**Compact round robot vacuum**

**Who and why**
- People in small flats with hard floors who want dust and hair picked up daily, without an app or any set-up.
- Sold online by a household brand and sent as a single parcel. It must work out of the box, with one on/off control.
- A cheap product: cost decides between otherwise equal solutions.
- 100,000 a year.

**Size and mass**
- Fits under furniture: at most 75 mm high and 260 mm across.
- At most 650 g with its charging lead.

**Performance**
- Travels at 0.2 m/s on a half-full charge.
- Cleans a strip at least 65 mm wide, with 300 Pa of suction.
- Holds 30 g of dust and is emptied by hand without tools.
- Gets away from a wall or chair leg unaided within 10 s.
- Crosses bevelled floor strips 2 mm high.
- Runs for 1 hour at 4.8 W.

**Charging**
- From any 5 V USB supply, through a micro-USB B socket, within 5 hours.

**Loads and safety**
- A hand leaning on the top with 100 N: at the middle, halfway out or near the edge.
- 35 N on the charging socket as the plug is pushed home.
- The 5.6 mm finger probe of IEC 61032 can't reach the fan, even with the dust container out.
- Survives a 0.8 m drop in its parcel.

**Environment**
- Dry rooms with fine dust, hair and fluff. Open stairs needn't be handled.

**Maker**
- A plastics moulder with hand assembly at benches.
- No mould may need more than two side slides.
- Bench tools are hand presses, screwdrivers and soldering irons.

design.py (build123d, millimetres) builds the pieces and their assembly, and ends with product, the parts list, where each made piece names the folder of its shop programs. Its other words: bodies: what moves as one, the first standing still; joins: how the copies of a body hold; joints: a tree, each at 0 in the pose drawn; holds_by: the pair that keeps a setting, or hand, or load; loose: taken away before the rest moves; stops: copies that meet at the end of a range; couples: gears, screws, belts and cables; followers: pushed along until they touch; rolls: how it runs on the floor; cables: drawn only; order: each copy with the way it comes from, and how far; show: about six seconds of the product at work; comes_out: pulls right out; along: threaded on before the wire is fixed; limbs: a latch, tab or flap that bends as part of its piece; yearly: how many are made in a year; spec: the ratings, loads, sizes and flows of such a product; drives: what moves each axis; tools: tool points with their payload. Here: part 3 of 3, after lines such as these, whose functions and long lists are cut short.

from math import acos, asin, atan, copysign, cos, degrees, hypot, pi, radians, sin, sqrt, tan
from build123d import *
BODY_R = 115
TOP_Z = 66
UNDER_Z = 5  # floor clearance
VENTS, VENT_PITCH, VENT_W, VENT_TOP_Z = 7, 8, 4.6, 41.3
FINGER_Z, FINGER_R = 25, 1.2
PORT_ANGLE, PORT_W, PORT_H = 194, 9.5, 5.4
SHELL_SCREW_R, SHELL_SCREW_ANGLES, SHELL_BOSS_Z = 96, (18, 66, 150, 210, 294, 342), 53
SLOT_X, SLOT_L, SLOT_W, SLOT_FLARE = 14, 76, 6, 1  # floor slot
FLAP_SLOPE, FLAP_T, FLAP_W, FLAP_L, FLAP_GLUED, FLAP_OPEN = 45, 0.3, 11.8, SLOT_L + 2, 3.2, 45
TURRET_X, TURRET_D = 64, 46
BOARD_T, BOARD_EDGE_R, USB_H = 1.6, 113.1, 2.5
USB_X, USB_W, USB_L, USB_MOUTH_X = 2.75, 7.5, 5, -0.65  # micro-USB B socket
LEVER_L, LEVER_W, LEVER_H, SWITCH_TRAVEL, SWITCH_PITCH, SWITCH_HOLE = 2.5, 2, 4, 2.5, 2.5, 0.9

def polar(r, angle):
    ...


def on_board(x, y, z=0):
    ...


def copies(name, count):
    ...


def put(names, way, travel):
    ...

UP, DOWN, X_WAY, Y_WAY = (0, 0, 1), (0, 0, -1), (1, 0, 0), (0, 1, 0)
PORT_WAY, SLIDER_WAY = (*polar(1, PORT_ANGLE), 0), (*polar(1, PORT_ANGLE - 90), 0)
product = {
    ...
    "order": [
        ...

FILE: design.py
        put("Lamp window-1", UP, 40),
        put("Shell-1", UP, 50),
        put(copies("Shell screw", 6), DOWN, 60),
        {"group": "drawer", "steps": [
            {"put": ["Drawer tray-1"]},
            put("Scraper lip-1", UP, 22),
            put("Dust flap-1", UP, 14),
            {"group": "lid", "steps": [{"put": ["Drawer lid-1"]}, put("Filter-1", DOWN, 6)]},
            put("@lid", UP, 8)]},
        put("@drawer", (0, -1, 0), 182),
        {"put": ["Charging lead-1", "Charge plug shell-1", "Supply plug shell-1"], "from": list(PORT_WAY), "travel": 12},
    ],
    "show": [
        {"move": {"unplug": 30}, "seconds": 0.6},
        {"move": {"switch": SWITCH_TRAVEL, "flap": FLAP_OPEN}, "seconds": 0.3},
        {"move": {"axle": 900, "fan": 3600, "unplug": 215}, "seconds": 1.4, "steady": True},
        {"move": {"swivel": -360, "fan": 7200}, "seconds": 1.4, "steady": True},
        {"move": {"axle": 1440, "fan": 9360, "unplug": 325}, "seconds": 0.9, "steady": True},
        {"move": {"switch": 0, "flap": 0}, "seconds": 0.3},
        {"move": {"drawer": 140}, "seconds": 1.1},
    ],
    "spec": {
        "size": [None, None, TOP_Z],
        "grams": 480,
        "volts": 3.7, "watts": 4.8, "run_hours": 1,
        "loads": [  # a hand leaning on the middle, over the turret or on the shoulder, and the plug pushed home
            *[{"on": "Shell-1", "newtons": 100, "way": list(DOWN), "at": [x, 0, TOP_Z]} for x in (0, TURRET_X, SHELL_SCREW_R)],
            {"on": "USB socket-1", "newtons": 35, "way": [*polar(1, PORT_ANGLE - 180), 0], "at": list(on_board(USB_X, 0, BOARD_T + USB_H / 2))}],
        "flows": [{"of": "air", "bar": 0.003, "in": [SLOT_X, 0, UNDER_Z + 2], "out": [0, 3 - BODY_R, (FINGER_Z + VENT_TOP_Z) / 2],
                   "open": {"flap": FLAP_OPEN}, "bore": 4}],
    },
}
